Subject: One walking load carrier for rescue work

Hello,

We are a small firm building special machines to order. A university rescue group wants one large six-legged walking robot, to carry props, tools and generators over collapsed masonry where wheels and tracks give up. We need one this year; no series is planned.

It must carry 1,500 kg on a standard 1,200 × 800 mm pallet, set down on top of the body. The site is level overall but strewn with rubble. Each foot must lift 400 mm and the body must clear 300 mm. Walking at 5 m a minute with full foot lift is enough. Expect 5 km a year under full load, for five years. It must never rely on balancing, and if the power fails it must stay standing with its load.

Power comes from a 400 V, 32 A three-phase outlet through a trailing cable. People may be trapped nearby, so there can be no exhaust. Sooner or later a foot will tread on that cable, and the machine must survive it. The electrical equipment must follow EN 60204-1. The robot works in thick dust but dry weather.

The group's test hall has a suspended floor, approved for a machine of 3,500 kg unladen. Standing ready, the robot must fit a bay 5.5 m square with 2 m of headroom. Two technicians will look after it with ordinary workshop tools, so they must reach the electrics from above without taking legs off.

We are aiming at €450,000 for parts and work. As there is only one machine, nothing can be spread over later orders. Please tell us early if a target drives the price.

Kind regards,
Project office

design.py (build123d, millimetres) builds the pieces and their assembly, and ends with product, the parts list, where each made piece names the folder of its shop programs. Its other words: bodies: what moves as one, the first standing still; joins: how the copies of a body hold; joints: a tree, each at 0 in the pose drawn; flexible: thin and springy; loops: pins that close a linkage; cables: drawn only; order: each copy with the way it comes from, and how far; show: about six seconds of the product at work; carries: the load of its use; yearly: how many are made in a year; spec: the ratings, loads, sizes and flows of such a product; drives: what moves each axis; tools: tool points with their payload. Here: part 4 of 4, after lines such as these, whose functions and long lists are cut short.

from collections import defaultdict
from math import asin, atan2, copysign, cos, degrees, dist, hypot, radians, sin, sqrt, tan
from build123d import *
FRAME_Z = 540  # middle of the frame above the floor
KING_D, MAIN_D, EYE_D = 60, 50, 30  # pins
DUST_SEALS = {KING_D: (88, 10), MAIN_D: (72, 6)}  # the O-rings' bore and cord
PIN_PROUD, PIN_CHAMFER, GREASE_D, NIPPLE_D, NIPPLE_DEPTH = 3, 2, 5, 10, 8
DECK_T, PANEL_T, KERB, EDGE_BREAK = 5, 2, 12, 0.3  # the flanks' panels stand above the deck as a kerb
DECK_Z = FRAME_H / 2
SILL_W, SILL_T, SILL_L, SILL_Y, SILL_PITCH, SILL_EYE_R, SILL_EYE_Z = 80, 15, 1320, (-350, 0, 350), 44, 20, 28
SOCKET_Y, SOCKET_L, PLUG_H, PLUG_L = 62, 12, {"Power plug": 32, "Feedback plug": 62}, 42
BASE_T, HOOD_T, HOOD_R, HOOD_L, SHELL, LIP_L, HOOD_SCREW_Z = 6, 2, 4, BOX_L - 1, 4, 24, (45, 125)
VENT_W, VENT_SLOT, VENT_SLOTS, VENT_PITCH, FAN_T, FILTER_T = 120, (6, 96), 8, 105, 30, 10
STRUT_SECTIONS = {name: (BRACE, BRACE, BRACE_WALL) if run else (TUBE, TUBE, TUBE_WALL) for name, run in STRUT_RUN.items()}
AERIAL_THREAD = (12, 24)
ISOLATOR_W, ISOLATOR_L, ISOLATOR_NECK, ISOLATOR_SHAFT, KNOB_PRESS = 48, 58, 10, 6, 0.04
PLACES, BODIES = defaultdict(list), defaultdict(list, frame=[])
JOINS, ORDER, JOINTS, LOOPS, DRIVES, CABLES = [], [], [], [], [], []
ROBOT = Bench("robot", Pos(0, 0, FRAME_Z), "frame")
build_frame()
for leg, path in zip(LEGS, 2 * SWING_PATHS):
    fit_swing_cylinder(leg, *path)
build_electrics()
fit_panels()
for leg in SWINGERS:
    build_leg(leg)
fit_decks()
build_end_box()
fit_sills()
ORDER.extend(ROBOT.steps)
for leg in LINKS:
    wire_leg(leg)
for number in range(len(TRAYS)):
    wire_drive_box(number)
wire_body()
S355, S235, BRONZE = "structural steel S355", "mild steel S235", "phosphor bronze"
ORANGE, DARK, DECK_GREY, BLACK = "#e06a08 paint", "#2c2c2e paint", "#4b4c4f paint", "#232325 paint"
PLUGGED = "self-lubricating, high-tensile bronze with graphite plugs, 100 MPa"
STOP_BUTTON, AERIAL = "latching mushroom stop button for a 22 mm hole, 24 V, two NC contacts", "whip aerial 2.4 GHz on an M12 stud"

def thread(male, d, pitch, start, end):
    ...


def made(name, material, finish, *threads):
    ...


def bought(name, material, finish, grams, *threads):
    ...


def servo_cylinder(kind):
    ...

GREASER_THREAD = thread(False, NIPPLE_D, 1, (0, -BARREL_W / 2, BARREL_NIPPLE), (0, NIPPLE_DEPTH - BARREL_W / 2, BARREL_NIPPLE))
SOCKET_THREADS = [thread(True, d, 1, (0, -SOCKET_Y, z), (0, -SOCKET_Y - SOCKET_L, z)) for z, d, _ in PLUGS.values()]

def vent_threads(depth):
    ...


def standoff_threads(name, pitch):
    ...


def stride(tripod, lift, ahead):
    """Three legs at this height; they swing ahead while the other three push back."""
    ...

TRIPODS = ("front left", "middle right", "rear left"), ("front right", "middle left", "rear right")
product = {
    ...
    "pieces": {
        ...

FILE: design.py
        "Main flag": made("Main flag", S355, ORANGE),
        "Eye flag": made("Eye flag", S355, ORANGE),
        "King thrust washer": made("King thrust washer", "stainless steel 304", "stainless steel"),
        "Main thrust washer": made("Main thrust washer", "stainless steel 304", "stainless steel"),
        "Greaser plate": made("Greaser plate", S235, ORANGE),
        "Drive tray": made("Drive tray", S235, "zinc steel"),
        "Tray lid": made("Tray lid", S235, "zinc steel"),
        "Brake board": made("Brake board", "FR4", "green plastic"),
        "Box base": made("Box base", S235, BLACK),
        "Hood cleat": made("Hood cleat", S235, BLACK),
        "Hood": made("Hood", S235, BLACK),
        "Box end": made("Box end", "PA12", BLACK),
        "Right box end": made("Right box end", "PA12", BLACK),
        "Aerial bracket": made("Aerial bracket", "aluminium 5052-H32", "white paint"),
        "Aerial holder": made("Aerial holder", "PA12", "white plastic"),
        "Outrigger stay": made("Outrigger stay", S355, DARK),
        "Swing cylinder case": bought(servo_cylinder("Swing"), "aluminium and steel", BLACK, 13000),
        "Swing cylinder barrel": bought(servo_cylinder("Swing"), "aluminium", "aluminium", 7100, GREASER_THREAD),
        "Swing cylinder rod": bought(servo_cylinder("Swing"), "stainless steel", "stainless steel", 5300),
        "Swing rod eye": bought(servo_cylinder("Swing"), "steel", "blackened steel", 1700),
        "Swing gearhead": bought(servo_cylinder("Swing"), "steel", "bright steel", 2900),
        "Swing servo motor": bought(servo_cylinder("Swing"), "steel", BLACK, 13800, *SOCKET_THREADS),
        "Hip cylinder case": bought(servo_cylinder("Hip"), "aluminium and steel", BLACK, 13000),
        "Hip cylinder barrel": bought(servo_cylinder("Hip"), "aluminium", "aluminium", 8400, GREASER_THREAD),
        "Hip cylinder rod": bought(servo_cylinder("Hip"), "stainless steel", "stainless steel", 6100),
        "Hip rod eye": bought(servo_cylinder("Hip"), "steel", "blackened steel", 1700),
        "Hip gearhead": bought(servo_cylinder("Hip"), "steel", "bright steel", 2900),
        "Hip servo motor": bought(servo_cylinder("Hip"), "steel", BLACK, 13800, *SOCKET_THREADS),
        "Knee cylinder case": bought(servo_cylinder("Knee"), "aluminium and steel", BLACK, 13000),
        "Knee cylinder barrel": bought(servo_cylinder("Knee"), "aluminium", "aluminium", 7100, GREASER_THREAD),
        "Knee cylinder rod": bought(servo_cylinder("Knee"), "stainless steel", "stainless steel", 5300),
        "Knee rod eye": bought(servo_cylinder("Knee"), "steel", "blackened steel", 1700),
        "Knee gearhead": bought(servo_cylinder("Knee"), "steel", "bright steel", 2900),
        "Knee servo motor": bought(servo_cylinder("Knee"), "steel", BLACK, 13800, *SOCKET_THREADS),
        "Power plug": bought("keyed right-angle plug M23, 8 pole, 630 V 20 A", "zinc", "black plastic", 160, thread(False, 23, 1, 0, SOCKET_L)),
        "Feedback plug": bought("keyed right-angle plug M17, 12 pole", "zinc", "black plastic", 90, thread(False, 17, 1, 0, SOCKET_L)),
        "Limit switch": bought("magnetic cylinder switch 24 V, normally closed, in a spring clip for a 6.5 mm slot", "PA6", "black plastic", 8),
        "King bush": bought("flanged bush 60 x 75 x 80, " + PLUGGED, "bronze", "bronze", 1050),
        "Main bush": bought("flanged bush 50 x 60 x 50, " + PLUGGED, "bronze", "bronze", 380),
        "King dust seal": {"bought": "ORING {}x{}".format(*DUST_SEALS[KING_D])},
        "Main dust seal": {"bought": "ORING {}x{}".format(*DUST_SEALS[MAIN_D])},
        "Grease nipple": bought("cone-headed greaser M10 x 1", "steel", "zinc steel", 7, thread(True, NIPPLE_D, 1, -5.5, 0)),
        "Cable strap": {**bought("cable strap with loop, 12 wide", "PA6", "black plastic", 11), "flexible": True},
        "Servo drive": bought("servo drive 400 V 3 kW, 22 A peak, with rectifier, brake chopper, safe torque off, two limit inputs and fan", "ABS", "blue plastic", 2700),
        "Bus bar": bought("plug-on bus bar for six drives: three phases and earth 40 A, DC link 60 A, 24 V 16 A", "PA6", "grey plastic", 600),
        "Filter fan": bought("filter fan 120 x 120, 24 V 5 W, 70 m3/h", "ABS", "black plastic", 260, *vent_threads(FAN_T)),
        "Outlet filter": bought("outlet filter 120 x 120", "ABS", "black plastic", 60, *vent_threads(FILTER_T)),
        "Cable entry": bought("push-in membrane grommet plate 120 x 80 for 24 cables of 4 to 13 mm", "TPE", "grey rubber", 70),
        "PLC": bought("motion PLC 24 V, six axes, EtherCAT, 16 inputs", "ABS", "light grey plastic", 550),
        "Power supply": bought("power supply 400 V to 24 V 40 A, with input fuses", "aluminium", "aluminium", 2600),
        "Fuse block": bought("fused distribution block 24 V 40 A, with ten fuses of 2 to 20 A", "PA6", "grey plastic", 400),
        "Mains filter": bought("mains filter 400 V 36 A, three-phase", "aluminium", "aluminium", 1800),
        "Contactor": bought("four-pole safety contactor 400 V 40 A, 24 V coil, with mirror contact", "ABS", "grey plastic", 950),
        "Mains terminals": bought("terminal block 400 V 63 A, three phases and earth, one way in and three out, 10 mm2", "PA6", "grey plastic", 300),
        "Breaker": bought("circuit breaker 400 V 32 A with type B residual current trip", "ABS", "white plastic", 520),
        "Safety relay": bought("safety relay 24 V, two channels, instant and two delayed outputs", "ABS", "yellow plastic", 350),
        "Computer": bought("ARM computer 24 V 15 W with radio and three Ethernet ports", "aluminium", "aluminium", 650),

        "Tilt sensor": bought("two-axis tilt sensor 24 V", "ABS", "orange plastic", 90),
        "Braking resistor": bought("braking resistor, three elements of 47 ohm 700 W, each with a thermal switch", "aluminium", "aluminium", 4500),
        "Stop button body": bought(STOP_BUTTON, "PA6", "black plastic", 42, thread(True, 22, 1.5, -13, 0)),
        "Stop button head": bought(STOP_BUTTON, "PA6", "red plastic", 14),
        "Stop button nut": bought("panel nut M22 x 1.5", "PA6", "grey plastic", 4, thread(False, 22, 1.5, 0, 6)),
        "Main switch": bought("main switch 400 V 40 A, three-pole, for a 22 mm hole", "PA6", "black plastic", 180, thread(True, 22, 1.5, 0, ISOLATOR_NECK)),
        "Switch nut": bought("panel nut M22 x 1.5", "PA6", "grey plastic", 4, thread(False, 22, 1.5, 0, 6)),
        "Switch knob": bought("push-on lockable knob for a main switch", "PA6", "red plastic", 25),
        "Mains inlet": bought("keyed panel inlet M40, three phases, earth and four pilots, 630 V 70 A", "zinc", "nickel", 280, thread(True, 40, 1.5, -24, 0)),
        "Inlet nut": bought("hex lock nut M40 x 1.5", "brass", "nickel", 30, thread(False, 40, 1.5, 0, 6)),
        "Aerial base": bought(AERIAL, "ABS", "red plastic", 70, thread(True, AERIAL_THREAD[0], -1.75, -AERIAL_THREAD[1], 0)),
        "Aerial whip": bought(AERIAL, "ABS", "light grey plastic", 15),
        "Standoff": bought("hexagon standoff M3 x 10, male and female", "brass", "nickel", 2, *standoff_threads("Standoff", 0.5)),
        "Pillar": bought("hexagon standoff M6 x 190, male and female", "steel", "zinc steel", 128, *standoff_threads("Pillar", 1)),
        "Cord grip": {**bought("cord grip strap with loop, 12 wide", "PA6", "black plastic", 7), "flexible": True},
        "Duct grommet": bought("push-in grommet for a 64 mm hole", "rubber EPDM", "black rubber", 14),
        "Aerial grommet": bought("push-in grommet for a 10 mm hole", "rubber EPDM", "black rubber", 1),
        "Earth stud": bought("weld stud M6 x 16 for earth wires, with nut and toothed washer", "steel", "bright steel", 7),
        "Earth post": bought("earth post M6, male at both ends, with nut and toothed washer", "brass", "nickel", 11, thread(True, 6, 1, -BASE_T, 0)),
        "Insert": {"bought": "INSERT M5x7"},
        "Cap screw M8x80": {"bought": "ISO4762 M8x80"},
        "Cap screw M6x25": {"bought": "ISO4762 M6x25"},
        "Cap screw M5x8": {"bought": "ISO4762 M5x8"},
        "Cap screw M3x6": {"bought": "ISO4762 M3x6"},
        "Flag bolt": {"bought": "ISO4017 M8x16"},
        "Ankle bolt": {"bought": "ISO4017 M20x160"},
        "Deck screw": {"bought": "ISO10642 M5x10"},
        "Countersunk screw M5x12": {"bought": "ISO10642 M5x12"},
        "Button screw M6x12": {"bought": "ISO7380 M6x12"},
        "Button screw M5x8": {"bought": "ISO7380 M5x8"},
        "Button screw M5x14": {"bought": "ISO7380 M5x14"},
        "Ankle nut": {"bought": "ISO7040 M20"},
        "Nut M8": {"bought": "ISO7040 M8"},
        "Nut M5": {"bought": "ISO7040 M5"},
    },
    "bodies": dict(BODIES),
    # Every thread in the legs is set with locking compound. Bought bushes, seals and grommets have their own oversize
    # and play, and are drawn at the size of their seats
    "joins": JOINS,
    "joints": JOINTS,
    "loops": LOOPS,
    # A cylinder gives 64 kN continuously and 82 kN at its peak, which its brake holds. Each axis is rated on the shortest lever of its whole range:
    # 264 mm for a hip that is fully lifted. On a loaded tripod the middle foot carries 19.5 kN, which asks 21 kN m of its hip; standing, that has a lever
    # of 407 mm, so the cylinder gives 52 kN. Under that foot load a knee stays within its cylinder's rating until it is folded 20 degrees; it folds
    # further only when lifted. A swing cylinder is held to 51 kN, or 9.2 kN across the foot.
    "drives": DRIVES,
    # 400 V three-phase, 32 A, all in 13 mm cable of 4 mm2: tether at the mains inlet > main switch > breaker > filter > two contactors in series >
    #   mains terminals > each drive box's bus bar, which feeds the rectifiers of all its six drives and joins their DC links.
    #   In each box one drive's chopper works one 47 ohm element of the braking resistor (16 A), by an 8 mm cable.
    #   The tether hangs by its cable sock on the frame's lug. Two of its pilot cores hold in the contactor at its source, so a parted tether is dead.
    # Earth: inlet > post on the box's base > stud on the hood, post on the frame, and the mains terminals, where each feed's earth core starts.
    #   Each motor cable has an earth core of its own.
    # 24 V, 40 A: power supply > fuse block, by a 10 mm cable of 10 mm2; 36.5 A are drawn. Three 2 A fuses: the safety relay with the contactors' coils,
    #   the computer with the tilt sensor, and the fan (2 A in all). Three 10 A fuses: by a 6 mm cable of 2.5 mm2 each box's bus bar, for six drives
    #   at 1 A, PLC, switches and fan (6.7 A). One 20 A fuse: through the fourth poles of both contactors, back to three more 10 A fuses, and by a 6 mm
    #   cable of 2.5 mm2 to each brake board's 12 A plug (4.8 A).
    # Each of the 18 motors (7 A, limited to 9 A) has its own 22 A drive, by a 12 mm cable that also holds the brake pair; its absolute encoder
    #   reaches the same drive by an 8 mm cable. The drive's brake contact switches one 0.8 A channel of its box's brake board, and the drive
    #   reads that channel back.
    # The two limit switches of a cylinder share a 4 mm cable to the two limit inputs of its own drive, which brakes within 3 ms.
    # Stop button, the operator's by the tether's pilot cores, and the resistor's thermal switches, all in series > safety relay (two channels).
    #   At once it tells the computer to stop the axes. After 0.3 s it drops both contactors, which cut the mains and the brakes' 24 V. After
    #   0.5 s, when the brakes are in, it takes the torque off, by a 5 mm cable to each box that goes on from drive to drive.
    # Aerial and tilt sensor > computer > the three PLCs, each by an 8 mm network cable from a port of its own > their drives, in a chain. The drives' fans are built in.
    "cables": CABLES,
    "order": ORDER,
    "tools": [{"on": "Pallet sill-2", "at": [0, 0, FRAME_Z + DECK_Z + DECK_T + SILL_T], "payload_kg": 1500}],
    "carries": [{"on": ["Pallet sill-1", "Pallet sill-2", "Pallet sill-3"], "newtons": 14700}],
    "show": [stride(TRIPODS[0], 32, 0), stride(TRIPODS[0], 0, 18), stride(TRIPODS[1], 32, 0), stride(TRIPODS[1], 0, 18), stride((), 0, 0)],
    "spec": {"grams": 3000000, "volts": 400, "watts": 20000},
}
